We build robot cells that load and unload rows of machine tools for contract machine shops. One arm must now serve several machines, so we need a powered floor track (a seventh axis) to carry it along the row, 200 tracks a year.

1. Load: 1,200 kg for robot, riser, hoses and workpiece together, with the common centre of mass up to 500 mm from the robot's axis in any horizontal direction.
2. Track length 4 m nominal, with at least 2.2 m of usable travel. Installed, everything stays within 5.1 m long, 1.0 m wide and 0.9 m high.
3. Top speed 2 m/s, reached within 1 s. Lost motion on reversing: 0.1 mm at most.
4. Robot mounting face no more than 420 mm above the floor. From the robot's axis, in all four quadrants: M20 at (165, 220), (220, 165), (222, 278) and (278, 222); M16 at (200, 312) and (312, 200); 12 mm dowel at (208, 208).
5. It runs from the robot controller's auxiliary-axis output: 200 V three-phase, 4 kW motor, 90 V brake. The robot's own lines, 28, 16, 16 and 7 mm thick, must reach its base unbroken.
6. Concrete floors vary by up to 8 mm under the track.
7. No piece longer than 2.8 m, because of our customers' doors. Total mass at most 2.2 t.
8. Coolant mist and chips are always present. Guides and any open drive parts need no routine hand greasing.
9. Passing a travel limit gives a hard-wired, two-channel stop signal. A fully loaded runaway at full speed is caught at either end without the carriage leaving its guides. Fingers are kept out of moving drive parts.
10. A failed motor is changed on site without opening any lubricated housing.
11. Works cost aim: €18,000 at this volume.

**Design reasoning**

**What the track has to withstand**

1. I allow 430 kg for the carriage with its drive, so 1,630 kg moves. Reaching 2 m/s in 1 s takes 3.3 kN, or about 3.7 kN with the rotor's inertia.
2. The weight puts 4.0 kN on each of four guide blocks. The load's 500 mm offset adds a moment of 5.9 kN m (1,200 × 9.81 × 0.5). With blocks 636 mm apart across and 720 mm along, its worst direction adds or removes 6.2 kN. At rest a block therefore carries 10.2 kN down or 2.2 kN up.
3. A runaway brings 3.3 kJ (½ × 1,630 × 2²), plus about 0.4 kJ from the rotor.

**Fitting guides, cables and drive into 1 m by 0.9 m**

4. The guides are two size 55 profile rails with ball blocks. Plain rollers on flat bars would need counter-rollers for the uplift; a profile rail holds both ways.
5. The cable chain lies in a trough between the rails. It is 310 mm wide, so beside an 883 mm track it would make 1,193 mm and break the width limit. Fixing its end near mid-length halves the chain that the stroke needs. Its loop runs out 580 mm behind the bed, over a tray.
6. The drive stands upright at a rear corner of the carriage. From pinion cap to encoder it is 543 mm tall, and the deck's underside is only 330 mm above the floor.
7. The bed comes in modules of 2.5 and 1.5 m; a single 4 m bed fails the door limit. One rail length on each side and one rack length bridge the joint. This keeps the running surfaces continuous there, but those lengths must come off if the track is ever split.

**Thrust and speed from 4 kW**

8. I choose rack and pinion. A ball screw with a 45 mm core and 2.2 m between bearings, the least for the travel asked, is limited by whirling to about 1,400 rpm (15.1 × 10⁷ × 45 / 2,200²). With a 40 mm lead that is 0.9 m/s.
9. The pinion has 24 helical teeth of module 4 and moves 320 mm a turn. The motor gives 22 N m at standstill, 64 N m peak and 3,000 rpm. Without reduction its peak is 1.26 kN, which is too little. At 10:1 the top speed is 1.6 m/s. One planetary stage of 18, 54 and 126 teeth gives 8:1 and exactly 2.0 m/s.
10. Thrust is 22 × 8 × 0.95 / 0.0509 = 3.3 kN rated and 9.5 kN peak. At 2 m/s the continuous 4 kW leaves 1.9 kN.
11. The pinion sees 486 N m at peak. Its press fit is estimated to hold 1,400 N m, so the key only sets its angle. Two 32010 tapered bearings carry the shaft. Their centres are 30 mm apart and the pinion overhangs by 43 mm, so at this torque the lower one takes at most 28 kN, against a static rating of about 88 kN. This short spacing keeps the drive low, at the price of bearing life, which has to be calculated for the real duty.
12. The drive plate swings on a dowel and a push screw sets the mesh, so the castings need no exact centre distance. Tooth play of 2.5 arcmin in the reducer is 0.037 mm at the pinion; the planets' needle bearings, drawn with 0.04 mm on their pins, add 0.038 mm and the rack mesh 0.03 mm.
13. The sun sits in a hollow input shaft with its own bearing and seal, and this shaft clamps the plain motor shaft. The two clamp screws are reached through plugged holes, so the motor lifts off a closed gear case.

**Structure, and what the price aim decides**

14. The beds are sand cast in grey iron. At 200 a year the patterns pay, and ribs, levelling lugs and pads come with the casting. A welded frame would need each of them cut, fitted and welded. Heavy pads get their own risers, and the castings are stress relieved before milling.
15. The carriage is ductile iron, because the end stops strike it directly. It has a drive seat on each side, one of them covered. Its deck is 26 mm thick and the robot's pads stand at 365 mm.
16. Sun, planets and pinion are finish-hobbed in quenched and tempered 42CrMo4, then plasma nitrided. No quench follows the cutting, so flank grinding is saved. The nitriding is bought outside.
17. Covers and trough are laser-cut, bent sheet, which needs no tools of its own. Rails, blocks, racks, chain, bearings and motor are bought.

**Ends of travel**

18. The controller works from 0 to 2,500 mm. A ramped dog opens a two-contact switch 5 mm beyond either limit. From 250 mm/s the brake is estimated to need 23 mm, and the nearer rings are 35 mm away. From full speed the switch can't prevent a strike.
19. Each end has two rings of steel tube, 70 × 9 mm and 30 mm wide, welded to brackets. Each flattens by 50 mm at 32 to 60 kN, so a pair takes about 2 × 46 kN × 0.05 m = 4.6 kJ. With the front rings flat, the blocks' scrapers end 9 mm inside the rail ends. The deceleration rises from 3.6 to 6.2 g (64 to 111 kN on 1,830 kg, rotor included, over 42 mm of crush). Even with the motor off, the rotor's inertia then loads the pinion with about 12 kN, more than the motor's peak. So the robot, the drive, the blocks and the screws must be inspected after a strike, and the stop replaced.

**Floor, grease and lines**

20. Ten hollow M33 levelling screws stand on anchored floor plates. Eight M24 jacks take the weight while these are turned. The bed can go 6 mm down or up from its nominal height.
21. A battery dispenser feeds the four blocks and a felt pinion on the rack through one manifold. The blocks have seals and scrapers; the chain is closed.
22. Four sockets near the front end take motor power, encoder, brake and switch. The chain's strain reliefs have free grips of 28, 16, 16 and 7 mm for the robot's lines.

**Making**

- Cast, then machined: beds, carriage, drive plate, reducer housing, motor adapter.
- Turned: shafts, pins, spacer, jack pads. Gears are then hobbed, except the ring gear, which is broached.
- Sawn and drilled bar: floor plates, splice bars, tray arms, adjusting block, dogs, manifold. Sawing leaves edges that cut hands, so all but the dogs get 1 mm chamfers all round.
- Broken by hand, by about 0.5 mm: the edges that machining leaves sharp on castings, block plates, stop brackets, buffer rings and dogs. The model draws these sharp.
- Laser cut: tower, guards, tray, trough panels, carrier ring.

**Assembly and service**

1. Level the modules, splice them and anchor them.
2. Fit the rails. Pitch the racks with a gauge rack, screw them down, then ream and pin.
3. Fit dogs, trough, tray and chain; slide on the blocks; fit the stops.
4. Screw a plate to each block, the far two with a dowel in each, and lower the carriage with its manifold onto them. Tighten the dowelled far side, push it through its stroke, then tighten the near side.
5. Mount the bench-built reducer, set the mesh, and fit motor, guards, tower and cables.

**Check against the brief**

- Load: 10.2 kN per block at rest; to be worked out with acceleration once the buyer gives the height of the load's centre, then tested, and guide life to be checked against the supplier's rating.
- Length and travel: met, 4 m bed and 2,500 mm for 2,200 mm.
- Envelope: met, about 4,640 × 883 × 812 mm of 5,100 × 1,000 × 900 mm, with the carriage against the rear rings.
- Speed: met, 2.0 m/s. Reaching it in 1 s: to be tested, since 3.7 kN at 2 m/s is 7.4 kW for a moment. The motor's and amplifier's curve must first show about 25 N m up to 3,000 rpm, or enough more at lower speeds to make up for less at the top.
- Lost motion: missed as drawn, 0.105 mm against 0.1 mm. Closer-fitted planet pins or less tooth play are needed; then to be tested with rack errors and wind-up.
- Mounting face: met, 365 mm of 420 mm, with the full hole pattern.
- Supply: met. Robot lines: unbroken, but the chain bends the 28 mm line at 255 mm, about 9 times its thickness; to be tested. If its maker asks for more, the chain needs a larger radius.
- Floor: met, 12 mm of adjustment for 8 mm.
- Longest piece: met, 2.5 m of 2.8 m; the longer chain rolls up. Mass: estimated at 1.9 t of 2.2 t, to be weighed.
- Mist and chips: to be tested. Greasing of guides: automatic, as long as the 125 cm³ dispenser is refilled or changed when empty; how long it lasts has to be worked out from the duty. Rack: to be tested, since the felt pinion runs 108 mm ahead of the drive pinion and never reaches the rearmost 108 mm of teeth in use; the drive pinion has to carry grease there, or a second felt pinion is needed.
- Limit signal: met at 250 mm/s; at 2 m/s the dog's ramp lifts the switch's roller at 1.2 m/s, which is to be tested. If the switch isn't rated for that, the ramp must be flatter. Runaway: 4.6 kJ against 3.7 kJ, or 4.2 kJ with the motor still pushing at its peak, by calculation; to be tested. Before that, the load on blocks and screws at 6.2 g has to be worked out, with the load's centre 500 mm to one side and at its real height.
- Finger protection: to be tested with a probe.
- Motor change: met if the motor's brake can be released, because the carriage has to be pushed until the clamp screws face their holes, which happens every 20 mm. With a seized brake the carriage can't be pushed. The service instructions then have the cable plugs and the four motor screws taken off first and the whole motor turned on its spigot until the clamp screws face their holes, a quarter turn at most, which moves the carriage by up to 10 mm (320 / 8 / 4). The motor's corners swing 115 mm from its axis and the chain tower's shelf is 159 mm away from it, so there is room to turn; to be tested.
- Cost: not costed; prices for all pieces have to be set against the €18,000 before release. Cast beds, hobbed and nitrided gears and untooled sheet parts serve it.

One further weak spot: the trough walls carry the chain but aren't made to lean on. This stays open: their tabs must be stiffened, or the buyer asked whether a warning sign is enough.

design.py (build123d, millimetres) builds the pieces and their assembly, and ends with product, the parts list, where each made piece names the folder of its shop programs. Part 1 of 4:

FILE: design.py
"""Floor track for an industrial robot: a cast bed in two modules, and one carriage on profile rails
driven by a servo motor through a planetary reducer and a helical rack."""
import functools
import math
from collections import namedtuple

from build123d import *


# ------------------------------------------------------------------ standards
PITCH = {5: 0.8, 6: 1, 8: 1.25, 10: 1.5, 12: 1.75, 14: 2, 16: 2, 20: 2.5, 24: 3, 33: 2}  # ISO 261; M33 is fine
CAP_HEAD = {5: (8.5, 4), 6: (10, 5), 8: (13, 6), 10: (16, 8), 12: (18, 10), 14: (21, 12), 16: (24, 14), 20: (30, 17), 24: (36, 19)}  # ISO 4762: head, key
BUTTON_HEAD = {6: (10.5, 3.3, 4), 8: (14, 4.4, 5), 10: (17.5, 5.5, 6)}  # ISO 7380: head, height, key
CLEAR = {6: 6.6, 8: 9, 10: 11}  # ISO 273, medium
SUNK_HEAD = 2.24  # ISO 10642: head over thread diameter
LEAD = 0.5  # lead-in of tapped and reamed holes
BROKEN_EDGE = 1  # chamfer all round a sawn bar
RUN_OUT = 2.5  # pitches drilled beyond a blind thread
DOWEL_GRIP = 0.02  # the piece that holds a dowel is reamed so much under size
DRAFT = 1.5
SLOPE = math.tan(math.radians(DRAFT))
STOCK = 5  # on the machined faces of bed and carriage
SIDES = (-1, 1)  # near, far

# kind: drill, flat (flat floor), tap or ream; at: the mouths; out: the way they face; lead: chamfer at the mouth; point: the drill's
Holes = namedtuple("Holes", "name kind d depth at through out lead point", defaults=(False, (0, 0, 1), None, 140))
UP, DOWN, AHEAD, BACK, NEAR, FAR = (0, 0, 1), (0, 0, -1), (1, 0, 0), (-1, 0, 0), (0, -1, 0), (0, 1, 0)


def polar(r, angle, centre=(0, 0)):
    return centre[0] + r * math.cos(math.radians(angle)), centre[1] + r * math.sin(math.radians(angle))


def bolt_circle(r, count, z, first=0):
    return [(*polar(r, first + k * 360 / count), z) for k in range(count)]


def grid(xs, ys, z):
    return [(x, y, z) for y in ys for x in xs]


def both(value):
    return -value, value


# ------------------------------------------------------------------ bed
Module = namedtuple("Module", "start length feet lugs bosses")
LONG = Module(0, 2500, (250, 1250, 2250), (500, 1000, 1500, 2000), (500, 1000, 1250, 1500, 2000))
SHORT = Module(LONG.length, 1500, (250, 1250), (500, 1000), (250, 500, 1000, 1250))
TRACK = LONG.length + SHORT.length
END_GAP = 7  # from a module's end to the joint line
BED_BOTTOM, BED_PARTING, BED_HALF = 45, 102, 351
LEDGE_Z, RACK_SEAT_Z, NEAR_RIB_Z = 150, 275, 260
RIB_IN, RIB_OUT, RIB_FOOT, RIB_STEP_Z = 203, 248, 261, 208  # widths at the parting
CHANNEL = (241, 323, 100)  # hollow under each ledge: from, to, ceiling
FAR_RIB_IN, SHOULDER_END = 196, 225  # the far rib is wider by the rack's shoulder, which stops short of the end pads
BOSS_W, END_BOSS_W, BOSS_HOLE_X, BOSS_HOLE_Y = 68, 34, 15, -218
BOSS_Z = {-1: NEAR_RIB_Z + 1, 1: 230}  # the far buttresses stay under the pinion guard
END_PAD_L, END_PAD_IN = 195, 174
END_POCKET = (40, 200, 212, 222)  # cored under the end pads: from, to, y of its back, ceiling
END_RELIEF = (75, 120, 88)  # under the ledge at each end: flat, ramp's end, height
END_WALL, WEB_W, WEB_Z = 50, 60, 132
FOOT_WEB_W, FOOT_WEB_Z = 26, 106
NOTCH_HALF, NOTCH_Z = 48, 104  # cable way through the end walls
END_RECESS = (22, -108, -50)  # for a pinch bar between two modules: depth, from, to
ANCHOR_FROM_END, ANCHOR_PAD, ANCHOR_SCREWS = 250, (60, 84), (15, 25)  # seat of the chain's end or the connector plate
TRAY_SEAT_X, TRAY_SEAT_Z = 14, 221

FOOT_Y, FOOT_W, FOOT_TOE, FOOT_BOTTOM, FOOT_SEAT_Z, FOOT_TOP = 390, 140, 430, 31, 57, 122
FOOT_POCKET_D, FOOT_SEAT_D, FOOT_BLEND = 76, 70, 34
FLOOR_PLATE, ANCHOR_X, ANCHOR_HOLE = (250, 80, 25), 100, 22
# The M20 foot bolt is tightened to 350 N m: 110 kN, or 370 MPa in the levelling screw's quenched and tempered neck
LEVEL_THREAD, LEVEL_L, LEVEL_BORE, LEVEL_NECK, LEVEL_NECK_L, LEVEL_FLATS, LEVEL_FLATS_L = 33, 97, 21, 30, 22, 27, 14
JACK_Y, JACK_LUG_R, JACK_LUG_Z, JACK_HEAD_Z = 400, 23, (68, 104), 150
JACK_X = (500, 2000, 3000, 3500)
JACK_THREAD, JACK_L, JACK_PAD_D, JACK_PAD_H = 24, 110, 40, 24  # run right down, a jack lifts the bed by 6

# profile rail and runner block, size 55 of DIN 645
RAIL_Y, RAIL_W, RAIL_H, RAIL_PITCH = 318, 53, 38, 120
RAIL_CAP_D, RAIL_CAP_H, RAIL_SINK = 23, 5, 20
Rail = namedtuple("Rail", "start end holes")
REAR_RAIL = Rail(120, 1372, tuple(range(145, 1372, RAIL_PITCH)))
MIDDLE_RAIL = Rail(REAR_RAIL.end, 2430, (*range(1400, 2400, RAIL_PITCH), 2410))
FRONT_RAIL = Rail(MIDDLE_RAIL.end, TRACK - REAR_RAIL.start, (2450, *range(2530, 3880, RAIL_PITCH)))
RAIL_SCREW_X = REAR_RAIL.holes + MIDDLE_RAIL.holes + FRONT_RAIL.holes
RAIL_SPARE_X = (50, 90, TRACK - 90, TRACK - 50)
BLOCK_W, BLOCK_H, BLOCK_UNDER, BLOCK_BODY, BLOCK_L, BLOCK_BOLTS = 100, 70, 12.7, 131, 200, 37.5
SCRAPER_T, GREASE_Z, NIPPLE_L = 3, 205, 14
SCRAPER_SCREWS = grid([BLOCK_L / 2], both(BLOCK_BOLTS), 26)

# helical rack and pinion, module 4
RACK_MODULE, RACK_PITCH, PRESSURE_ANGLE = 4, 40 / 3, 20
HELIX = math.degrees(math.acos(math.pi * RACK_MODULE / RACK_PITCH))
RACK_L, RACK_SIZE, RACK_BACK, RACK_HOLE_Y, RACK_SINK = 960, 39, 212, 14, 11
RACK_GAP = 0.4  # each length is so much short, so that a gauge rack can set the pitch across the joint
RACK_X = tuple(40 + k * RACK_L for k in range(4))
RACK_HOLES, RACK_DOWELS = tuple(range(88, RACK_L, 120)), (388, 748)
RACK_LINE = RACK_BACK + RACK_SIZE - RACK_MODULE
PINION_TEETH, FELT_TEETH, PINION_BACKLASH = 24, 16, 0.015  # backlash: off each flank
# All gears are finish-cut in quenched and tempered steel and then plasma nitrided: no quench follows the cutting, so the flanks stay true
PINION_R, FELT_R = (teeth * RACK_PITCH / (2 * math.pi) for teeth in (PINION_TEETH, FELT_TEETH))

# splice bars and end stops share the holes of the end pads, measured from the joint line
BAR_Y, BAR_W, BAR_H, SPLICE_L, SPLICE_SINK = 194, 32, 36, 300, 17
PAD_DOWEL, PAD_SCREWS, PAD_SPARE = 30, (77, 104, 131), 158
ZERO_PIN_Y, DOWEL_DEPTH = -227, 22
STOP_HEEL, STOP_POST, STOP_H = 146, (10, 40), 105
RING_D, RING_WALL, RING_W, RING_Z = 70, 9, 30, 360  # seamless tube to EN 10305-1, normalised

# trough and cable chain
PANEL_L, PANEL_GAP, PANEL_T, PANEL_R = 500, 2, 3.04, 3.04
TROUGH_Z, TROUGH_Y, TROUGH_EDGE, TROUGH_TOP, TROUGH_KNEE, TROUGH_FLARE, TROUGH_LIP = 150, 163, 114, 320, 300, 9, 14
TOP_NOTCH, LOW_NOTCH, FLOOR_NOTCH, WALL_HOLE = (27, 295), (35, 188), 52, (112, 222, 6)
TAB_Z, TAB_Y, TAB_W, TAB_HOLE, TAB_FLAT = 136, 138, 38, 18, (6, 34)  # the two tabs bear 85 N at the top of the wall: enough for the chain, not to lean on
TRAY_T, TRAY_R, TRAY_L, TRAY_Y, TRAY_NOTCH = 2.66, 2.66, 580, 167, (40, 180)
TRAY_EAR, TRAY_SCREW_Y, TRAY_SCREW_Z, TRAY_HOLE = (224, 272, 232), 210, (235, 260), 10  # ear: bottom, top, reach
ARM_X, ARM_Y, ARM_W, ARM_T, ARM_SCREW_X = (-400, 55), 80, 40, 12, (20, 44)  # flat bars under the tray
ARM_Z = TROUGH_Z - TRAY_T - ARM_T
BED_EARTH, SUPPLY_EARTH = (TRACK - PANEL_L, 20, TAB_Z), (TRACK - ANCHOR_FROM_END, 0, TROUGH_Z)  # on bare faces
LINK_PITCH, LINK_H, LINK_W, LINK_PLATE, LINK_LID, LINK_PIN, LINK_PLAY = 90, 78, 310, 8, 4, 24, 0.2
LINK_TURN, LOWER_LINKS, LOOP_HINGES, LINKS = 20, 27, 9, 38
LINK_FOLD = 30
END_SWING = 4  # the links don't bend back, only the moving end does
CHAIN_X, CHAIN_Z = 2105, TROUGH_Z + LINK_H / 2
FIXED_END_L, MOVING_END_L, END_FLOOR = 180, 100, 6
MOVING_END_SCREWS, MOVING_END_SCREW_Y, MOVING_END_SINK = (55, 85), 146, 4
CABLES = {"Power": (18, 112), "Encoder": (12, 88), "Bonding": (7, 62), "Switch": (5, 38), "Brake": (11, -95)}  # diameter, y in the chain
ROBOT_LINES = {"Power": (28, -55), "Feedback": (16, -20), "Air": (16, 8), "Earth": (7, -118)}  # free grips for the carried robot's own lines
GRIP_T, GRIP_HALF, FIXED_GRIP_Z, MOVING_GRIP_X = 8, 20, -6, 26  # split strain relief bars in the chain's ends
LID_SEAM, LID_CATCH, LID_CATCH_Y = 1.5, (18, 6, 2), 124
END_SOCKET_D, FIXED_END_SOCKETS, MOVING_END_SOCKET_Z = 9, (28, 60), 22
SHELF_Z = TROUGH_Z + LINK_PITCH / math.tan(math.radians(LINK_TURN / 2))
SOCKET_X, SOCKET_Z, SOCKET_PLATE_HALF, SOCKET_PLATE_BOTTOM, SOCKET_PLAY, SOCKET_BACK = 70, 120, 111, 94, 0.5, 34  # connector plate
SOCKETS = {"Power": (92, 28), "Encoder": (50, 20), "Switch": (-54, 12), "Brake": (-88, 20)}  # y, thread

# ------------------------------------------------------------------ carriage, measured along x from the robot's axis
CARRIAGE_X = 810
DECK_UNDER, DECK_Z, PAD_Z, DECK_HALF, DECK_EDGE = 330, 356, 365, 338, 352
TAIL_X, NOSE_X, NOSE_HALF = -738, 578, 225
STRIKE_X, STRIKE_Y = (-710, 582), (174, 222)  # the buffer strikes stand as high as the drive seats
STRIKE_BACK, STRIKE_NOTCH, CUTTER_R = 40, 54, 10  # the rear ones lie in notches of the tail
STOP_LANES, STOP_LANE_W, STOP_LANE_Z = ((-750, -565), (438, 600)), 34, 332  # milled over the heads of the stops' screws
BEAM_HALF_L, BEAM_IN, BEAM_OUT, BEAM_UNDER = 445, 264, 411, 245
KNEE_X, KNEE_Y = -516, (372, 408)  # bracket from each beam to its drive seat
LEDGE_TOP = {-1: 300, 1: 320}
LEDGE_SPOT, LEDGE_SCREW_X, LEDGE_SCREW_Y = 4, 26, (372, 396)
EYE_X, EYE_Y = 146, 380  # threads for lifting eyes
POCKET_HALF_L, POCKET_OUT, CELL = 272, 332, (84, 298, 334)  # hollows between and over the blocks
BLOCK_X, PLATE_L, PLATE_IN, PLATE_OUT, PLATE_DOWEL, PLATE_SINK = 360, 170, 266, 410, 65, 13
PLATE_T = BEAM_UNDER - LEDGE_Z - BLOCK_H
PLATE_SHOULDER = 5  # for the block's reference edge
DECK_SCREW_Z, DECK_CAP_D, DECK_CAP_H = 335, 20, 8  # each block's two inner screws come down through deck and plate
GAUGE_X, GAUGE_D = -492, 12  # under the seat cover; a gauge pin in this hole touches the front of the rear zero pin at a travel of 2166
CENTRE_HOLE, COLLAR_WALL, UNDER_RIB_Z, UNDER_RIB_W = 246, 20, 262, 20  # collar and ribs
PAD_X, PAD_Y, PAD_REACH, PAD_FLAT, PAD_SKIRT = 240, 232, 153, 25, 8
ROBOT_M20, ROBOT_M16, ROBOT_DOWEL = ((165, 220), (220, 165), (222, 278), (278, 222)), ((200, 312), (312, 200)), (208, 208)
DISC_X, DISC_D, DISC_FACE, DISC_T, DISC_SEAT_Z, DISC_PLAY = (-470, 355), 215, 185, 10, 350, 0.3
NOSE_GROOVE_HALF, NOSE_GROOVE_Z = 52, 351
TOWER_X, TOWER_HALF, TOWER_T, TOWER_R, TOWER_SEAT_Z, TOWER_FOOT, TOWER_PAD_HALF = -657, 77, 6.35, 8, 372, 73, 128
TOWER_SCREWS = grid((-715, -688), both(55), TOWER_SEAT_Z)
TIE_HOLE, TIE_HOLES = 10, [(y, z) for z in (462, 492) for y in (-62, -4, 18, 40, 62)]
SHELF_X, SHELF_HALF, SHELF_R = (-860, -672), 160, 3
SHELF_TIE_X, SHELF_TIE_Y = (-718, -692), 138
CABLE_WINDOW = (-822, -764, 20, 128)  # through the shelf
CABLE_HOLE, CABLE_HOLE_D = (-620, 100), 16  # through the deck; the switch's plug passes it
CARRIAGE_EARTH = (TOWER_SCREWS[0][0], 102, TOWER_SEAT_Z)
CLIP, CLIP_LANE = (12, 24, 8), 7  # twin clips under the deck, with a line on each side of the screw
CROSS_X, SWITCH_LINE_Y, FELT_LINE_Y, LINE_Z = 193, 138, 254, DECK_UNDER - CLIP[2] / 2  # the lines pass between the robot's bolts
CROSS_CLIP_Y, SWITCH_CLIP_X, FELT_CLIP_X = (130, 192), (-500, -300), (-420, -300)
CROSS_CLIPS = grid(both(CROSS_X), [side * y for side in SIDES for y in CROSS_CLIP_Y], DECK_UNDER)
ALONG_CLIPS = grid(SWITCH_CLIP_X, [SWITCH_LINE_Y - CLIP_LANE], DECK_UNDER) + grid(FELT_CLIP_X, [FELT_LINE_Y - CLIP_LANE], DECK_UNDER)
GUARD_T, GUARD_R = 2.28, 2.28
GUARD_Y, GUARD_OUT, GUARD_Z, GUARD_SIDE_Z, GUARD_TAB, GUARD_END = {-1: 241, 1: 258}, 334, 266, (281, 349), 32, 594
GUARD_CORNER, GUARD_HOLE, GUARD_HOLES = 8, 5, [(y, z) for y in (278, 320) for z in (288, 318)]
GUARD_SCREW_X, GUARD_SCREW_Y = 428, (282, 318)
GUARD_REST_X, GUARD_REST_GAP = (545, 575), 1  # lugs on the nose that back the guards' wings

# the two drive seats; the far one carries the drive, the near one a cover
DRIVE_X, DRIVE_Y, SEAT_Z = -592, RACK_LINE + PINION_R, 376
SEAT_R, SEAT_BASE_R, SEAT_BORE, SEAT_CUT, SEAT_OPENS = 148, 164, 196, 58, 130  # cut off square to the way it opens
SEAT_BOLT_R, SEAT_BOLTS = 130, tuple(SEAT_OPENS + 90 + 30 * k for k in range(7))
COVER_BOLTS = SEAT_BOLTS[::3]
PIVOT_ANGLE = -5  # dowel that the drive swings on to set the mesh
ADJUST_ANGLE, ADJUST_R, ADJUST_BLOCK, ADJUST_SCREWS, ADJUST_Z = 50, 154, (18, 50, 20), 16, 9
PAN_T, PAN_X, PAN_Y, PAN_Z = 3.42, (-684, -449), (254, 366), 249  # the pinion guard is a pan round both pinions
PAN_LOW, PAN_MIDDLE, PAN_HIGH = 328, 358, 371  # its walls end under the seat, the drive's spigot and its flange
PAN_SILL, PAN_STEP_X, PAN_CORNER = 320, -658, 7
PAN_SIDE_TAB, PAN_REAR_TAB = (-568, -520, 408), (PAN_Y[0], 291, -715)  # from, to, reach
RACK_BAFFLE = (-708, -684, RACK_BACK + 1, RACK_LINE + 2, 321)  # cast under the tail, it keeps fingers off the rack's top
FELT_X, FELT_Z, FELT_W = -484, 280, 30
FELT_RELIEF = (-470, -436, 240, 322)  # cast into the far beam's end
MANIFOLD, MANIFOLD_Y, OUTLET_X = (120, 56, 65), 380, (-36, -18, 0, 18, 36)
SWITCH, SWITCH_Y, SWITCH_Z, SWITCH_SCREW_Z = (20, 24, 60), 365, 180, (200, 230)
SWITCH_PLUG_Z, SWITCH_PLUG_L = sum(SWITCH_SCREW_Z) / 2, 42
PLUNGER_D, PLUNGER_HEAD, PLUNGER_TRAVEL, ROLLER_D, ROLLER_W, ROLLER_DROP = 10, (12, 4, 7), 6, 12, 8, 20  # head: diameter, from, to
DOG, DOG_RAMP, DOG_SCREW, DOG_TRIP = (120, 25, 8), 30, 25, 9  # the contacts open with the roller so far past the dog's toe
# The controller's limits are 0 and STROKE. The switch trips OVERRUN beyond them, 35 before the rear rings and 43 before the front ones;
# from the teaching speed of 250 mm/s the brake needs 23, its delay included. The dogs keep it open until the rings are flat.
STROKE, OVERRUN = 2500, 5
SWITCH_X = CARRIAGE_X - (MANIFOLD[0] + SWITCH[0]) / 2
DOG_X = tuple(SWITCH_X + limit + way * (OVERRUN + DOG[0] / 2 - DOG_TRIP) for limit, way in zip((0, STROKE), SIDES))

# ------------------------------------------------------------------ drive
FLANGE_D, FLANGE_T, REDUCER_D, REGISTER_D, REGISTER_H, FIT = 284, 18, 236, 198, 3, 0.04
TOP_REGISTER_D = 170
PILOT_D, TOP_PILOT_D = REGISTER_D - FIT, TOP_REGISTER_D - FIT  # H6/g6 between the rings of the stack
DRIVE_PLATE_H, RING_GEAR_H, HOUSING_H, ADAPTER_H = 23, 26, 77, 43
HOUSING_D, FLUTE_R, FLUTE_AT, FLUTE_Z = 232, 15, 114, 6  # the cast flutes clear the tie screws by 4, and stand on a drilled flange
HOUSING_BORE, TOP_BORE, PARTITION_Z, PARTITION_BORE = 176, 150, (19, 55), 73  # a partition shuts the gear case and carries the input shaft
# The input bearing stands above the gears' grease, so it is sealed and has its own. Its clearance is C4, as the sun's shank swells the journal under it.
INPUT_BORE, INPUT_D, INPUT_W, INPUT_Z = 50, 80, 16, 26  # ISO 15 6010, from the housing's foot
INPUT_SEAL_BORE, INPUT_SEAL_Z = 55, 46  # DIN 3760 55 x 80 x 8, on a hardened and ground land
Circlip = namedtuple("Circlip", "groove edge t")
BORE_CLIP, SHAFT_CLIP, CLIP_PLAY = Circlip(83.5, 72, 2.5), Circlip(47, 57, 2), 0.15  # DIN 472 80 x 2.5 and DIN 471 50 x 2
TIE_SEAT, WINDOW_R, WINDOW_AT, WINDOW_Z, WINDOW_H = 12, 20, 125, 14, 12
TIE_R, TIE_COUNT, STACK_DOWEL_ANGLE = 107, 12, 15
# Fresh grease enters between the output seal and the lower bearing, and drives the old up through both bearings and the gears to the vent's port
NIPPLE_Z, VENT_ANGLE, VENT_Z = -44, 165, 11
BEARING_BORE, BEARING_D, BEARING_W, BEARING_Z = 50, 80, 20, (-46, -16)  # ISO 355 32010, from the seat
CUP_SEAT, CONE_SEAT = BEARING_D - 0.04, BEARING_BORE + 0.02  # P7 and m6
SPACER_D = 56  # the 32010's abutment at the cone's small face, which clears the cage
SEAL_BORE, SEAL_W, NOSE_D, NOSE_L, SPIGOT_D, SPIGOT_L, WELL_D = 60, 8, 108, 56, 174, 14, 154  # DIN 3760 60 x 80 x 8
GEAR_MODULE, SUN_TEETH, PLANET_TEETH, PLANETS, GEAR_W, GEAR_BACKLASH = 1.5, 18, 54, 3, 20, 0.01  # backlash: off each flank, 2.5 arcmin at the output
RING_TEETH = SUN_TEETH + 2 * PLANET_TEETH
RATIO = 1 + RING_TEETH / SUN_TEETH
ORBIT = GEAR_MODULE * (SUN_TEETH + PLANET_TEETH) / 2
GEAR_Z = DRIVE_PLATE_H + REGISTER_H
PIN_D, PIN_PRESS, NEEDLE_D, NEEDLE_PRESS, NEEDLE_W, THRUST_T, PLANET_PLAY = 20, 0.04, 26, 0.03, 16, 1, 0.1  # HK 2016 and AS 2035
CARRIER_D, CARRIER_T, CARRIER_RING_T, CARRIER_RING_BORE = 148, 18, 7.94, 64
CARRIER_Z = GEAR_Z - THRUST_T
PIN_L = CARRIER_T + GEAR_W + 2 * THRUST_T
PINION_Z, PINION_W, PINION_BORE, PINION_KEY = -99, 40, 40, (12, 8, 45, 5, 3.3)  # DIN 6885 key: wide, high, long, in shaft, in hub
PINION_KEY_Z = PINION_Z + 26
PINION_SEAT, PULLER_R = PINION_BORE + 0.05, 33  # the press fit holds 1400 N m against a peak of 486; the key only clocks it
CAP_D, CAP_T, CAP_BORE = 56, 8, 13
MOTOR_Z = DRIVE_PLATE_H + RING_GEAR_H + HOUSING_H + ADAPTER_H
MOTOR_W, MOTOR_SPIGOT, MOTOR_PCD, MOTOR_FLANGE_T, MOTOR_L = 174, 114.3, 200, 18, 227  # servo flange 174
SHAFT_D, SHAFT_L = 35, 79  # plain
SUN_NECK, SUN_SHANK_Z, SUN_L, SUN_BORE = 22, 37, 60, 25
SUN_SHANK, INPUT_SEAT = SUN_BORE + 0.04, INPUT_BORE + 0.01  # the sun's press fit holds 340 N m; k5
# The coupling is the reducer's hollow input shaft. Its head is slit right across and its two screws face opposite ways, so it is in balance.
COUPLING_D, COUPLING_L, COUPLING_HEAD, COUPLING_SLIT, SLIT_DEPTH, CLAMP_X, CLAMP_SEAT = 73, 95, 24, 2, 45, 24, 10
CLAMP_Z, CLAMP_TURN, ACCESS_D, ACCESS_PLUG_L = COUPLING_L - COUPLING_HEAD / 2, -27, 15, 8  # turned so, the screws face two holes in the adapter
COUPLING_BORE = SHAFT_D + 0.03  # F7: it slides on the motor's shaft until it is clamped
PLUG_Z, PLUG_REACH, PLUG_DROP = 205, 60, 58
ENCODER_SOCKET, ENCODER_SOCKET_D, ENCODER_REACH, ENCODER_DROP = (-30, -MOTOR_W / 2, MOTOR_L + 12), 12, 26, 30

# from ring to ring
TRAVEL = (RING_D - STOP_POST[0] - CARRIAGE_X - STRIKE_X[0], TRACK + STOP_POST[0] - RING_D - CARRIAGE_X - STRIKE_X[1])

# ------------------------------------------------------------------ turned sections: diameter, z, chamfer
LEVEL_SECTION = [(LEVEL_BORE, 0), (LEVEL_THREAD, 0, 1.5), (LEVEL_THREAD, LEVEL_L - LEVEL_NECK_L - 1.5), (LEVEL_NECK, LEVEL_L - LEVEL_NECK_L),
                 (LEVEL_NECK, LEVEL_L, 0.5), (LEVEL_BORE, LEVEL_L)]
JACK_PAD_SECTION = [(JACK_THREAD, 0), (JACK_PAD_D, 0, 2), (JACK_PAD_D, JACK_PAD_H, 2), (JACK_THREAD, JACK_PAD_H)]
DISC_SECTION = [(0, 0), (DISC_D - DISC_PLAY, 0, 1), (DISC_D - DISC_PLAY, DISC_T - 3), (DISC_FACE + 4, DISC_T - 2), (DISC_FACE, DISC_T), (0, DISC_T)]
DRIVE_PLATE_SECTION = [
    (CUP_SEAT, -NOSE_L, 1), (NOSE_D, -NOSE_L, 1), (NOSE_D, -SPIGOT_L, 2), (SPIGOT_D, -SPIGOT_L, 1), (SPIGOT_D, 0), (FLANGE_D, 0, 1),
    (FLANGE_D, FLANGE_T, 1), (REDUCER_D, FLANGE_T), (REDUCER_D, DRIVE_PLATE_H, 1), (PILOT_D, DRIVE_PLATE_H),
    (PILOT_D, GEAR_Z - 0.5, 0.5), (WELL_D, GEAR_Z - 0.5, 1), (WELL_D, BEARING_Z[1] + BEARING_W), (CUP_SEAT, BEARING_Z[1] + BEARING_W, 1),
    (CUP_SEAT, BEARING_Z[1]), (BEARING_D - 8, BEARING_Z[1]), (BEARING_D - 8, BEARING_Z[0] + BEARING_W), (CUP_SEAT, BEARING_Z[0] + BEARING_W)]
RING_BORE = GEAR_MODULE * (RING_TEETH - 2) + 0.4
RING_GEAR_SECTION = [(REGISTER_D, 0, 0.6), (REDUCER_D, 0, 1), (REDUCER_D, RING_GEAR_H, 1), (REGISTER_D, RING_GEAR_H, 0.6),
                     (REGISTER_D, RING_GEAR_H - REGISTER_H), (RING_BORE, RING_GEAR_H - REGISTER_H), (RING_BORE, REGISTER_H), (REGISTER_D, REGISTER_H)]
HOUSING_SECTION = [
    (HOUSING_BORE, 0.5 - REGISTER_H, 1), (PILOT_D, 0.5 - REGISTER_H, 0.5), (PILOT_D, 0), (HOUSING_D, 0, 1), (HOUSING_D, HOUSING_H, 1),
    (TOP_PILOT_D, HOUSING_H), (TOP_PILOT_D, HOUSING_H + REGISTER_H - 0.5, 0.5), (TOP_BORE, HOUSING_H + REGISTER_H - 0.5, 1), (TOP_BORE, PARTITION_Z[1]),
    (INPUT_D, PARTITION_Z[1], 0.8), (INPUT_D, INPUT_SEAL_Z), (PARTITION_BORE, INPUT_SEAL_Z), (PARTITION_BORE, INPUT_Z + INPUT_W), (INPUT_D, INPUT_Z + INPUT_W),
    (INPUT_D, PARTITION_Z[0], 1), (HOUSING_BORE, PARTITION_Z[0])]
ADAPTER_SECTION = [(TOP_REGISTER_D, 0, 0.6), (REDUCER_D, 0, 1), (REDUCER_D, ADAPTER_H, 2.5), (MOTOR_SPIGOT, ADAPTER_H, 1), (MOTOR_SPIGOT, REGISTER_H, 1), (TOP_REGISTER_D, REGISTER_H)]
CARRIER_SECTION = [(0, PINION_Z + 1), (PINION_SEAT, PINION_Z + 1, 1), (PINION_SEAT, BEARING_Z[0] + 1), (CONE_SEAT, BEARING_Z[0] + 1, 1),
                   (CONE_SEAT, BEARING_Z[1] + BEARING_W), (SEAL_BORE, BEARING_Z[1] + BEARING_W), (SEAL_BORE, CARRIER_Z - CARRIER_T),
                   (CARRIER_D, CARRIER_Z - CARRIER_T, 1), (CARRIER_D, CARRIER_Z, 1), (0, CARRIER_Z)]
PINION_L = BEARING_Z[0] - PINION_Z
PINION_TIP, PLANET_TIP, SUN_TIP = 2 * (PINION_R + RACK_MODULE), GEAR_MODULE * (PLANET_TEETH + 2), GEAR_MODULE * (SUN_TEETH + 2)
PINION_SECTION = [(PINION_BORE, 0, 1), (PINION_TIP, 0, 2), (PINION_TIP, PINION_W, 2), (SEAL_BORE + 2, PINION_W), (SEAL_BORE, PINION_W + 0.85),
                  (SEAL_BORE, PINION_L, 1), (PINION_BORE, PINION_L, 1)]
PLANET_W, PLANET_BORE = GEAR_W - 2 * PLANET_PLAY, NEEDLE_D - NEEDLE_PRESS
PLANET_SECTION = [(PLANET_BORE, 0, 0.8), (PLANET_TIP, 0, 0.5), (PLANET_TIP, PLANET_W, 0.5), (PLANET_BORE, PLANET_W, 0.8)]
SUN_SECTION = [(0, 0), (SUN_TIP, 0, 1), (SUN_TIP, GEAR_W), (SUN_NECK, GEAR_W), (SUN_NECK, SUN_SHANK_Z), (SUN_SHANK, SUN_SHANK_Z), (SUN_SHANK, SUN_L, 0.6), (0, SUN_L)]
PIN_SECTION = [(0, 0), (PIN_D, 0, 1), (PIN_D, PIN_L, 0.8), (0, PIN_L)]
COUPLING_Z, SUN_DEPTH, SUN_STOP = GEAR_Z + SUN_SHANK_Z, SUN_L - SUN_SHANK_Z, SUN_BORE - 4
JOURNAL_L = DRIVE_PLATE_H + RING_GEAR_H + INPUT_Z + INPUT_W - COUPLING_Z
COUPLING_SECTION = [
    (SUN_BORE, 0, 0.8), (INPUT_SEAT, 0, 1), (INPUT_SEAT, JOURNAL_L), (INPUT_SEAL_BORE, JOURNAL_L, 0.8), (INPUT_SEAL_BORE, COUPLING_L - COUPLING_HEAD),
    (COUPLING_D, COUPLING_L - COUPLING_HEAD, 1), (COUPLING_D, COUPLING_L, 1), (COUPLING_BORE, COUPLING_L, 1), (COUPLING_BORE, SUN_DEPTH + 2),
    (SUN_STOP, SUN_DEPTH + 2), (SUN_STOP, SUN_DEPTH), (SUN_BORE, SUN_DEPTH)]
SPACER_L = BEARING_Z[1] - BEARING_Z[0] - BEARING_W
SPACER_SECTION = [(BEARING_BORE + 0.2, 0, 0.5), (SPACER_D, 0, 0.5), (SPACER_D, SPACER_L, 0.5), (BEARING_BORE + 0.2, SPACER_L, 0.5)]
CAP_SECTION = [(CAP_BORE, 0), (CAP_D, 0, 2), (CAP_D, CAP_T, 0.5), (CAP_BORE, CAP_T)]

# ------------------------------------------------------------------ middle lines of bent sheet, and outlines
PANEL_FLOOR, PANEL_TAB = TROUGH_Z - PANEL_T / 2, TAB_Z + PANEL_T / 2
PANEL_LINE = [(TROUGH_EDGE, TROUGH_Z - TROUGH_LIP), (TROUGH_EDGE, PANEL_FLOOR), (TROUGH_Y, PANEL_FLOOR), (TROUGH_Y, TROUGH_KNEE), (TROUGH_Y + TROUGH_FLARE, TROUGH_TOP)]
TAB_LINE = [(PANEL_L / 2 - FLOOR_NOTCH, PANEL_FLOOR), (PANEL_L / 2 - TAB_FLAT[1] - PANEL_FLOOR + PANEL_TAB, PANEL_FLOOR),
            (PANEL_L / 2 - TAB_FLAT[1], PANEL_TAB), (PANEL_L / 2 - TAB_FLAT[0], PANEL_TAB)]
TRAY_LINE = [(-TRAY_Y, TROUGH_TOP), (-TRAY_Y, TROUGH_Z - TRAY_T / 2), (TRAY_Y, TROUGH_Z - TRAY_T / 2), (TRAY_Y, TROUGH_TOP)]
EAR_LINE = [(0, TRAY_Y), (TRAY_SEAT_X - TRAY_T / 2, TRAY_Y), (TRAY_SEAT_X - TRAY_T / 2, TRAY_EAR[2])]
TOWER_LINE = [(TOWER_X - TOWER_FOOT, TOWER_SEAT_Z + TOWER_T / 2), (TOWER_X, TOWER_SEAT_Z + TOWER_T / 2), (TOWER_X, SHELF_Z - TOWER_T / 2), (SHELF_X[0], SHELF_Z - TOWER_T / 2)]
GUARD_X = BEAM_HALF_L + 1 + GUARD_T / 2
GUARD_TOP_LINE = [(GUARD_X, GUARD_Z), (GUARD_X, DECK_Z + GUARD_T / 2), (GUARD_X - GUARD_TAB, DECK_Z + GUARD_T / 2)]
GUARD_SIDE_LINE = {side: [(GUARD_X, side * (y + GUARD_CORNER)), (GUARD_X, side * y), (GUARD_END, side * y)] for side, y in GUARD_Y.items()}
APRON_X = SEAT_CUT + 1.5 + GUARD_T / 2
COVER_LINE = [(-FLANGE_D / 2, GUARD_T / 2), (APRON_X, GUARD_T / 2), (APRON_X, DECK_UNDER - SEAT_Z)]
COVER_APRON_HALF, COVER_EDGE = 118, SEAT_CUT - 3
PAN_SIDE_LINE, PAN_REAR_LINE = ([(edge, PAN_Z), (wall, PAN_Z), (wall, DECK_UNDER - PAN_T / 2), (reach, DECK_UNDER - PAN_T / 2)]
                                for edge, wall, reach in ((*PAN_Y, PAN_SIDE_TAB[2]), (*PAN_X[::-1], PAN_REAR_TAB[2])))
BEND_RELIEF = 6
SOCKET_PLATE_LINE = [(-ANCHOR_PAD[0] / 2, TROUGH_Z + GUARD_T / 2), (SOCKET_X, TROUGH_Z + GUARD_T / 2), (SOCKET_X, SOCKET_PLATE_BOTTOM)]
FLUTE_OUTLINE = [(0, FLUTE_Z), (FLUTE_R, FLUTE_Z, 3), (FLUTE_R + HOUSING_H * SLOPE, FLUTE_Z + HOUSING_H + 1), (0, FLUTE_Z + HOUSING_H + 1)]
DOG_RUN = DOG[2] / math.tan(math.radians(DOG_RAMP))
DOG_OUTLINE = [(-DOG[0] / 2, 0), (DOG[0] / 2, 0), (DOG[0] / 2 - DOG_RUN, DOG[2]), (DOG_RUN - DOG[0] / 2, DOG[2])]
STOP_OUTLINE = [(-STOP_HEEL, 0, 1), (STOP_POST[1], 0, 1), (STOP_POST[1], STOP_H, 1), (STOP_POST[0], STOP_H, 1), (STOP_POST[0], BAR_H, 12), (-STOP_HEEL, BAR_H, 1)]


# ------------------------------------------------------------------ holes
def on_seat(r, angle, side=1):
    x, y = polar(r, angle, (DRIVE_X, DRIVE_Y))
    return x, side * y


def across_seat(along, across, angle, side=1):
    x, y = polar(across, angle + 90, on_seat(along, angle))
    return x, side * y


def within(module, xs):
    return sorted(x - module.start for x in xs if 0 < x - module.start < module.length)


def from_ends(module, distances):
    return sorted([*distances, *(module.length - d for d in distances)])


TAB_X = [x + d for x in range(0, TRACK, PANEL_L) for d in (TAB_HOLE, PANEL_L - TAB_HOLE)]
RACK_SCREW_X = [x + d for x in RACK_X for d in RACK_HOLES]
RACK_DOWEL_X = [x + d for x in RACK_X for d in RACK_DOWELS]
DOG_SCREW_X = [x + d for x in DOG_X for d in both(DOG_SCREW)]
TRAY_HOLES = Holes("tray screws", "tap", 8, 16, [(TRAY_SEAT_X, y, z) for y in both(TRAY_SCREW_Y) for z in TRAY_SCREW_Z], out=BACK, point=118)
ARM_SCREWS = Holes("tray arm screws", "tap", 8, 17, grid(ARM_SCREW_X, both(ARM_Y), ARM_Z))
ANCHOR_PATTERN = [(x, y) for x in both(ANCHOR_SCREWS[0]) for y in both(ANCHOR_SCREWS[1])]
CONNECTOR_PLATE_HOLES = [*ANCHOR_PATTERN, (0, SUPPLY_EARTH[1])]


def foot_seats(module):
    return Holes("foot seats", "flat", FOOT_SEAT_D, STOCK + 0.5, grid(module.feet, both(FOOT_Y), FOOT_SEAT_Z + STOCK + 0.5))


def bed_holes(module):
    rack_y = [RACK_BACK + RACK_HOLE_Y]
    return [
        Holes("jack screws", "tap", JACK_THREAD, JACK_LUG_Z[1] - JACK_LUG_Z[0], grid(module.lugs, both(JACK_Y), JACK_LUG_Z[1]), True),
        Holes("levelling screws", "tap", LEVEL_THREAD, FOOT_SEAT_Z - FOOT_BOTTOM, grid(module.feet, both(FOOT_Y), FOOT_SEAT_Z), True),
        Holes("rail screws", "tap", 14, 31, grid(within(module, RAIL_SCREW_X + RAIL_SPARE_X), both(RAIL_Y), LEDGE_Z)),
        Holes("rack screws", "tap", 10, 21, grid(within(module, RACK_SCREW_X), rack_y, RACK_SEAT_Z)),
        Holes("rack dowels", "ream", 8 - DOWEL_GRIP, DOWEL_DEPTH, grid(within(module, RACK_DOWEL_X), rack_y, RACK_SEAT_Z), point=118),  # through the racks, once they are set
        Holes("end pad screws", "tap", 16, 35, grid(from_ends(module, (*PAD_SCREWS, PAD_SPARE)), both(BAR_Y), RACK_SEAT_Z)),
        Holes("end pad dowels", "ream", 12 - DOWEL_GRIP, DOWEL_DEPTH, grid(from_ends(module, [PAD_DOWEL]), both(BAR_Y), RACK_SEAT_Z)),
        Holes("zero pins", "ream", 16 - DOWEL_GRIP, DOWEL_DEPTH, grid(from_ends(module, [PAD_DOWEL]), [ZERO_PIN_Y], RACK_SEAT_Z)),
        Holes("trough screws", "tap", 8, 17, grid(within(module, TAB_X), both(TAB_Y), TAB_Z)),
        Holes("anchor pad screws", "tap", 8, 17, [(module.length - ANCHOR_FROM_END + x, y, TROUGH_Z) for x, y in ANCHOR_PATTERN]),
        Holes("dog screws", "tap", 6, 15, grid(within(module, DOG_SCREW_X), [SWITCH_Y], LEDGE_Z)),
        Holes("earth screw", "tap", 8, 17, grid(within(module, BED_EARTH[:1]), BED_EARTH[1:2], TAB_Z)),
        Holes("supply earth screw", "tap", 8, 17, grid(within(module, SUPPLY_EARTH[:1]), SUPPLY_EARTH[1:2], TROUGH_Z)),
        Holes("buttress threads", "tap", 6, 12, grid([x + d for x in module.feet if x in module.bosses for d in both(BOSS_HOLE_X)], [BOSS_HOLE_Y], BOSS_Z[-1])),
    ] + [TRAY_HOLES, ARM_SCREWS] * (module is LONG)


def ledge_screws(stations, side, z):
    return grid([x + d for x in stations for d in both(LEDGE_SCREW_X)], [side * y for y in LEDGE_SCREW_Y], z)


def on_pads(points):
    return [(a * x, b * y, PAD_Z) for a in SIDES for b in SIDES for x, y in points]


STATIONS = (-BLOCK_X, 0, BLOCK_X)
LEDGE_SEAT = {side: z - LEDGE_SPOT for side, z in LEDGE_TOP.items()}
PLATE_DOWELS = grid([x + PLATE_DOWEL for x in both(BLOCK_X)], [RAIL_Y], BEAM_UNDER)  # the far rail is the master; the near plates float until they are screwed down
PAD_CAPS, DECK_CAPS = (grid(both(BLOCK_X + d), both(RAIL_Y - BLOCK_BOLTS), z) for d, z in zip(both(BLOCK_BOLTS), (PAD_Z, DECK_Z)))
DECK_SCREWS = [(x, y, DECK_SCREW_Z) for x, y, z in PAD_CAPS + DECK_CAPS]
GUARD_SCREWS = grid([GUARD_SCREW_X], [side * y for side in SIDES for y in GUARD_SCREW_Y], DECK_Z)
ADJUST_BLOCK_SCREWS = [(*across_seat(ADJUST_R, v, ADJUST_ANGLE), SEAT_Z) for v in both(ADJUST_SCREWS)]
PINION_GUARD_SCREWS = [(-535, 398, DECK_UNDER), (-703, 265, DECK_UNDER)]
DECK_HOLES = [
    Holes("dress pack screws", "tap", 8, DECK_Z - DECK_UNDER, grid((455, 485), [-148], DECK_Z), True),
    Holes("switch cable", "drill", CABLE_HOLE_D, DECK_Z - DECK_UNDER, [(*CABLE_HOLE, DECK_Z)], True)]

CARRIAGE_HOLES = [
    *(Holes("ledge spot faces", "flat", 21, LEDGE_SPOT, ledge_screws(STATIONS, side, LEDGE_TOP[side])) for side in SIDES),
    Holes("near ledge screws", "drill", 13, LEDGE_SEAT[-1] - BEAM_UNDER, ledge_screws(both(BLOCK_X), -1, LEDGE_SEAT[-1]), True),
    Holes("far ledge screws", "drill", 13, LEDGE_SEAT[1] - BEAM_UNDER, ledge_screws(STATIONS, 1, LEDGE_SEAT[1]), True),
    *(Holes("deck screw counterbores", "flat", DECK_CAP_D, at[0][2] - DECK_SCREW_Z, at, lead=LEAD) for at in (PAD_CAPS, DECK_CAPS)),
    Holes("deck screws", "drill", 13, DECK_SCREW_Z - BEAM_UNDER, DECK_SCREWS, True),
    Holes("gauge hole", "ream", GAUGE_D, SEAT_Z - DECK_UNDER, [(GAUGE_X, ZERO_PIN_Y, SEAT_Z)], True),
    *(Holes("lifting eyes", "tap", 16, 28, grid(both(EYE_X), [side * EYE_Y], LEDGE_TOP[side]), point=118) for side in SIDES),
    Holes("spare station", "tap", 12, 24, ledge_screws([0], -1, LEDGE_SEAT[-1])),
    Holes("robot bolts M20", "tap", 20, PAD_Z - DECK_UNDER, on_pads(ROBOT_M20), True),
    Holes("robot bolts M16", "tap", 16, PAD_Z - DECK_UNDER, on_pads(ROBOT_M16), True),
    Holes("robot dowels", "ream", 12, 20, on_pads([ROBOT_DOWEL])),
    Holes("disc screws", "tap", 6, 13, grid(DISC_X, [0], DISC_SEAT_Z)),
    Holes("drive seat screws", "tap", 10, 23, [(*on_seat(SEAT_BOLT_R, a, side), SEAT_Z) for side in SIDES for a in SEAT_BOLTS]),
    Holes("drive pivot", "ream", 10 - DOWEL_GRIP, 16, [(*on_seat(SEAT_BOLT_R, PIVOT_ANGLE), SEAT_Z)]),
    Holes("adjusting block screws", "tap", 8, 18, ADJUST_BLOCK_SCREWS),
    Holes("tower screws", "tap", 10, 23, TOWER_SCREWS),
    Holes("earth screw", "tap", 8, 18, [CARRIAGE_EARTH]),
    Holes("guard screws", "tap", 6, 13, GUARD_SCREWS + grid([NOSE_X - 16], (-115, -75, 75, 115), DECK_Z)),
    Holes("block plate dowels", "ream", 10, 14, PLATE_DOWELS, out=DOWN),
    Holes("felt pinion axle", "tap", 10, 18, [(FELT_X, RACK_LINE + FELT_R, DECK_UNDER)], out=DOWN),
    Holes("pinion guard and clip screws", "tap", 6, 13, PINION_GUARD_SCREWS + ALONG_CLIPS + CROSS_CLIPS, out=DOWN)]
FLOOR_PLATE_HOLES = [
    Holes("anchor holes", "drill", ANCHOR_HOLE, FLOOR_PLATE[2], grid(both(ANCHOR_X), [0], FLOOR_PLATE[2]), True, lead=LEAD),
    Holes("foot bolt", "tap", 20, FLOOR_PLATE[2], [(0, 0, FLOOR_PLATE[2])], True)]
SPLICE_SCREW_X = sorted(side * x for side in SIDES for x in PAD_SCREWS[::2])
SPLICE_HOLES = [
    Holes("counterbores", "flat", 25, SPLICE_SINK, grid(SPLICE_SCREW_X, [0], BAR_H)),
    Holes("screw holes", "drill", 17, BAR_H - SPLICE_SINK, grid(SPLICE_SCREW_X, [0], BAR_H - SPLICE_SINK), True),
    Holes("dowel holes", "ream", 12, BAR_H, grid(both(PAD_DOWEL), [0], BAR_H), True)]
STOP_HOLES = [
    Holes("screw holes", "drill", 17, BAR_H, grid([-x for x in PAD_SCREWS], [0], BAR_H), True),
    Holes("dowel hole", "ream", 12, BAR_H, [(-PAD_DOWEL, 0, BAR_H)], True)]
PLATE_HOLES = [
    Holes("counterbores", "flat", 20, PLATE_SINK, grid(both(BLOCK_BOLTS), [BLOCK_BOLTS], PLATE_T)),
    Holes("block screws", "drill", 13, PLATE_T - PLATE_SINK, grid(both(BLOCK_BOLTS), [BLOCK_BOLTS], PLATE_T - PLATE_SINK), True),
    Holes("deck screws", "drill", 13, PLATE_T, grid(both(BLOCK_BOLTS), [-BLOCK_BOLTS], PLATE_T), True),
    Holes("ledge screws", "tap", 12, PLATE_T + PLATE_SHOULDER, grid(both(LEDGE_SCREW_X), [y - RAIL_Y for y in LEDGE_SCREW_Y], PLATE_T), True),
    Holes("dowel hole", "ream", 10 - DOWEL_GRIP, 12, [(PLATE_DOWEL, 0, PLATE_T)])]
COUNTERSINK = {d: (d * SUNK_HEAD - CLEAR[d]) / 2 for d in CLEAR}
DOG_HOLES = [Holes("countersunk holes", "drill", CLEAR[6], DOG[2], grid(both(DOG_SCREW), [0], DOG[2]), True, lead=COUNTERSINK[6])]
DISC_HOLES = [Holes("countersunk hole", "drill", CLEAR[6], DISC_T, [(0, 0, DISC_T)], True, lead=COUNTERSINK[6])]
ARM_HOLES = [Holes("countersunk holes", "drill", CLEAR[8], ARM_T, grid(ARM_SCREW_X, [0], ARM_T), True, lead=COUNTERSINK[8])]
DRIVE_PLATE_HOLES = [
    Holes("seat screws", "drill", 12, FLANGE_T, [(*polar(SEAT_BOLT_R, a), FLANGE_T) for a in SEAT_BOLTS], True),
    Holes("pivot", "ream", 10, FLANGE_T, [(*polar(SEAT_BOLT_R, PIVOT_ANGLE), FLANGE_T)], True),
    Holes("tie screws", "tap", 8, DRIVE_PLATE_H, bolt_circle(TIE_R, TIE_COUNT, DRIVE_PLATE_H), True),
    Holes("stack dowels", "ream", 8 - DOWEL_GRIP, 12, bolt_circle(TIE_R, 2, DRIVE_PLATE_H, STACK_DOWEL_ANGLE), point=118)]
NIPPLE_AT, NIPPLE_OUT = [(*polar(NOSE_D / 2, SEAT_OPENS), NIPPLE_Z)], (*polar(1, SEAT_OPENS), 0)
NIPPLE_HOLES = [
    Holes("grease inlet and drain", "tap", 8, 8, NIPPLE_AT, False, NIPPLE_OUT, 0, 118),
    Holes("grease passage", "drill", 4, (NOSE_D - BEARING_D) / 2 + 1, NIPPLE_AT, True, NIPPLE_OUT)]
RING_GEAR_HOLES = [
    Holes("tie screws", "drill", 9, RING_GEAR_H, bolt_circle(TIE_R, TIE_COUNT, RING_GEAR_H), True),
    Holes("stack dowels", "ream", 8, RING_GEAR_H, bolt_circle(TIE_R, 2, RING_GEAR_H, STACK_DOWEL_ANGLE), True)]
VENT_HOLE = Holes("vent and grease outlet", "tap", 10, (HOUSING_D - HOUSING_BORE) / 2 + 1, [(*polar(HOUSING_D / 2, VENT_ANGLE), VENT_Z)], True, (*polar(1, VENT_ANGLE), 0), 0)
HOUSING_HOLES = [
    Holes("tie screws", "drill", 8.5, FLUTE_Z, bolt_circle(TIE_R, TIE_COUNT, 0), True, DOWN),
    Holes("stack dowels", "ream", 8, 14, bolt_circle(TIE_R, 2, 0, STACK_DOWEL_ANGLE), out=DOWN, point=118),
    VENT_HOLE]
ACCESS_Z = COUPLING_Z + CLAMP_Z - MOTOR_Z + ADAPTER_H
ACCESS_HOLES = [Holes("way to a clamp screw", "drill", ACCESS_D, 72, [(*polar(REDUCER_D / 2, a, polar(CLAMP_X, a + 90)), ACCESS_Z)], True, (*polar(1, a), 0))
                for a in (CLAMP_TURN + side * 90 for side in SIDES)]
ADAPTER_HOLES = [
    Holes("counterbores", "flat", 14, ADAPTER_H - TIE_SEAT, bolt_circle(TIE_R, TIE_COUNT, ADAPTER_H)),
    Holes("tie screws", "drill", 9, TIE_SEAT, bolt_circle(TIE_R, TIE_COUNT, TIE_SEAT), True),
    Holes("motor screws", "tap", 12, 21, bolt_circle(MOTOR_PCD / 2, 4, ADAPTER_H, 45))]
CARRIER_HOLES = [Holes("planet pins", "ream", PIN_D - PIN_PRESS, CARRIER_T, bolt_circle(ORBIT, PLANETS, CARRIER_Z), True)]
CARRIER_END_HOLE = Holes("pinion screw", "tap", 12, 25, [(0, 0, PINION_Z + 1)], out=DOWN, lead=0.3)
PIN_HOLE = Holes("ring screw", "tap", 8, 15, [(0, 0, PIN_L)])
PULLER_HOLES = Holes("puller threads", "tap", 10, 14, bolt_circle(PULLER_R, 3, 0, 60), out=DOWN, point=118)
COUPLING_HOLES = {side: [
    Holes("screw seat", "flat", 14, COUPLING_D / 2 - CLAMP_SEAT, [(-side * CLAMP_X, side * COUPLING_D / 2, CLAMP_Z)], out=(0, side, 0)),
    Holes("screw hole", "flat", 9, CLAMP_SEAT, [(-side * CLAMP_X, side * CLAMP_SEAT, CLAMP_Z)], out=(0, side, 0)),
    Holes("clamp thread", "tap", 8, 31, [(-side * CLAMP_X, 0, CLAMP_Z)], True, (0, side, 0), 0)] for side in SIDES}
ADJUST_HOLES = [
    Holes("screw holes", "drill", 8.5, ADJUST_BLOCK[2], grid([0], both(ADJUST_SCREWS), ADJUST_BLOCK[2]), True),
    Holes("push screw", "tap", 8, ADJUST_BLOCK[0], [(ADJUST_BLOCK[0] / 2, 0, ADJUST_Z)], True, AHEAD)]
MANIFOLD_HOLES = [
    Holes("ledge screws", "tap", 12, 23, ledge_screws([0], 1, BEAM_UNDER)),
    Holes("dispenser port", "tap", 12, 10, [(MANIFOLD[0] / 2, MANIFOLD_Y, GREASE_Z)], out=AHEAD),
    Holes("gallery", "drill", 10.2, MANIFOLD[0] / 2 - OUTLET_X[0] + 4, [(MANIFOLD[0] / 2, MANIFOLD_Y, GREASE_Z)], out=AHEAD),
    Holes("outlets", "tap", 8, 10, grid(OUTLET_X, [MANIFOLD_Y - MANIFOLD[1] / 2], GREASE_Z), out=NEAR),
    Holes("outlet passages", "drill", 4, MANIFOLD[1] / 2, grid(OUTLET_X, [MANIFOLD_Y - MANIFOLD[1] / 2], GREASE_Z), out=NEAR),
    Holes("switch screws", "tap", 5, 12, [(-MANIFOLD[0] / 2, SWITCH_Y, z) for z in SWITCH_SCREW_Z], out=BACK)]


def chain_pins(rolled=0):
    """Each hinge of the chain from the fixed end on, its loop rolled on by so many links: x, z and the angle of the link that follows."""
    pins, x, z = [], CHAIN_X, CHAIN_Z
    for k in range(LINKS + 1):
        angle = LINK_TURN * min(max(k + 1 + rolled - LOWER_LINKS, 0), LOOP_HINGES)
        pins.append((x, z, angle))
        x, z = polar(LINK_PITCH, 180 - angle, (x, z))
    return pins


CHAIN_PINS = chain_pins()
SHELF_HOLES = Holes("chain end screws", "tap", 6, TOWER_T, grid([CHAIN_PINS[-1][0] - CARRIAGE_X + x for x in MOVING_END_SCREWS], both(MOVING_END_SCREW_Y), SHELF_Z), True, lead=0)


# ------------------------------------------------------------------ sketches and features that pieces share
def rounded(corners):
    """For each corner (u, v, radius) of a closed outline: where its arc begins, its middle, its end, and its radius, + turning left."""
    points, arcs = [Vector(*c[:2]) for c in corners], []
    for k, (corner, p) in enumerate(zip(corners, points)):
        r = corner[2] if len(corner) > 2 else 0
        a, b = (points[k - 1] - p).normalized(), (points[(k + 1) % len(points)] - p).normalized()
        if not r:
            arcs.append((p, p, p, 0))
            continue
        half = math.acos(a.dot(b)) / 2
        middle = p + (a + b).normalized() * (r / math.sin(half) - r)
        arcs.append((p + a * (r / math.tan(half)), middle, p + b * (r / math.tan(half)), math.copysign(r, b.cross(a).Z)))
    return arcs


def counter_clockwise(corners):
    area = sum(a[0] * b[1] - b[0] * a[1] for a, b in zip(corners, corners[1:] + corners[:1]))
    return corners if area > 0 else corners[::-1]


def outline(plane, corners):
    arcs = rounded(counter_clockwise(corners))
    with BuildSketch(plane) as sketch:
        with BuildLine():
            for before, (start, middle, end, r) in zip(arcs[-1:] + arcs, arcs):
                if (start - before[2]).length > 1e-6:
                    Line(before[2], start)
                if r:
                    ThreePointArc(start, middle, end)
        make_face()
    return sketch.sketch


def box_corners(u0, u1, v0, v1, r=0):
    return [(u0, v0, r), (u1, v0, r), (u1, v1, r), (u0, v1, r)]


def level(z):
    return Plane.XY.offset(z)


def side_view(y):
    """Sketch plane of x and z."""
    return Plane.XZ.offset(-y)


def end_view(x):
    """Sketch plane of y and z."""
    return Plane.YZ.offset(x)


def slab(x0, x1, y0, y1, z0, z1, r=0, mode=Mode.ADD):
    extrude(outline(level(z0), box_corners(x0, x1, y0, y1, r)), z1 - z0, dir=UP, mode=mode)


def drafted(corners, parting, bottom, top, mode=Mode.ADD):
    """A cast feature that is widest at the parting."""
    for z in (bottom, top):
        if z != parting:
            extrude(outline(level(parting), corners), z - parting, taper=DRAFT, mode=mode)


def inset(corners, by):
    """The outline of a counter-clockwise polygon, moved inward."""
    points, moved = [Vector(*c[:2]) for c in corners], []
    for k, (corner, p) in enumerate(zip(corners, points)):
        a, b = (p - points[k - 1]).normalized(), (points[(k + 1) % len(points)] - p).normalized()
        q = p + Vector(-a.Y - b.Y, a.X + b.X) * (by / (1 + a.dot(b)))
        r = corner[2] if len(corner) > 2 else 0
        moved.append((q.X, q.Y, max(r - by * math.copysign(1, a.cross(b).Z), 0) if r else 0))
    return moved


def sloped(corners, steps, mode=Mode.ADD):
    """A pad or pocket through the levels (z, inset)."""
    loft([outline(level(z), inset(corners, by)) for z, by in steps], ruled=True, mode=mode)


def strip(plane, line, t, r):
    """The section of a sheet, bent with inside radius r, about its middle line."""
    points, left, right = [Vector(*p) for p in line], [], []
    ways = [(b - a).normalized() for a, b in zip(points, points[1:])]
    for p, a, b in zip(points, ways[:1] + ways, ways + ways[-1:]):
        shift, turn = Vector(-a.Y - b.Y, a.X + b.X) * (t / 2 / (1 + a.dot(b))), a.cross(b).Z
        radii = (0, 0) if abs(turn) < 1e-9 else (r, r + t) if turn > 0 else (r + t, r)
        left.append(((p + shift).X, (p + shift).Y, radii[0]))
        right.append(((p - shift).X, (p - shift).Y, radii[1]))
    return outline(plane, right + left[::-1])


def chamfered(section):
    """The corners (radius, z) of a turned section with its chamfers."""
    points, result = [Vector(c[0] / 2, c[1]) for c in section], []
    for k, (corner, p) in enumerate(zip(section, points)):
        ends = [p + (q - p).normalized() * corner[2] for q in (points[k - 1], points[(k + 1) % len(points)])] if len(corner) > 2 else [p]
        result += [(e.X, e.Y) for e in ends]
    return result


def turned(section, mode=Mode.ADD):
    revolve(outline(Plane.XZ, chamfered(section)), Axis.Z, mode=mode)


def rod(d, start, way, length, mode=Mode.ADD):
    with BuildSketch(Plane(start, z_dir=way)) as end:
        Circle(d / 2)
    extrude(end.sketch, length, mode=mode)


def hexagon(flats, z0, z1, mode=Mode.ADD):
    extrude(outline(level(z0), [polar(flats / math.sqrt(3), 60 * k) for k in range(6)]), z1 - z0, dir=UP, mode=mode)


def pilot(holes):
    """Diameter and depth of the drilled hole under a thread or reamed seat."""
    if holes.kind == "tap":
        return round(holes.d - PITCH[holes.d], 1), holes.depth + RUN_OUT * PITCH[holes.d]
    return (round(holes.d) - (0.2 if holes.d < 13 else 0.5), holes.depth + 0.6 * (holes.point == 140)) if holes.kind == "ream" else (holes.d, holes.depth)


def lead_in(holes):
    return LEAD * (holes.kind in ("tap", "ream")) if holes.lead is None else holes.lead


def hole_shape(holes):
    (d, depth), lead = pilot(holes), lead_in(holes)
    section = [(0, 0), (holes.d + 2 * lead, 0)] + [(holes.d, -lead)] * bool(lead) + [(holes.d, -holes.depth)]
    if holes.through or holes.kind == "flat":
        section += [(0, -holes.depth)]
    else:
        section += [(d, -holes.depth)] * (d < holes.d) + [(d, -depth)] * (depth > holes.depth) + [(0, -depth - d / 2 / math.tan(math.radians(holes.point / 2)))]
    with BuildPart() as shape:
        turned(section)
    return shape.part


def drill(table):
    shapes = [hole_shape(holes) for holes in table]
    add([shape.moved(Plane(at, z_dir=holes.out).location) for holes, shape in zip(table, shapes) for at in holes.at], mode=Mode.SUBTRACT)


def tooth_flank(module, teeth, thinner, helix=0, tip=1.0, root=1.25, steps=5):
    """Radius and half angle of an involute tooth, from root to tip."""
    r = module * teeth / 2 / math.cos(math.radians(helix))
    pressure = math.atan(math.tan(math.radians(PRESSURE_ANGLE)) / math.cos(math.radians(helix)))
    base, low, high = r * math.cos(pressure), r - root * module, r + tip * module
    at_base = math.pi / (2 * teeth) - thinner / r + math.tan(pressure) - pressure
    rolls = [math.sqrt(max((v / base) ** 2 - 1, 0)) for v in (low, high)]
    rolls = [rolls[0] + (rolls[1] - rolls[0]) * k / steps for k in range(steps + 1)]
    return low, [(base * math.hypot(1, t), math.degrees(at_base - t + math.atan(t))) for t in rolls]
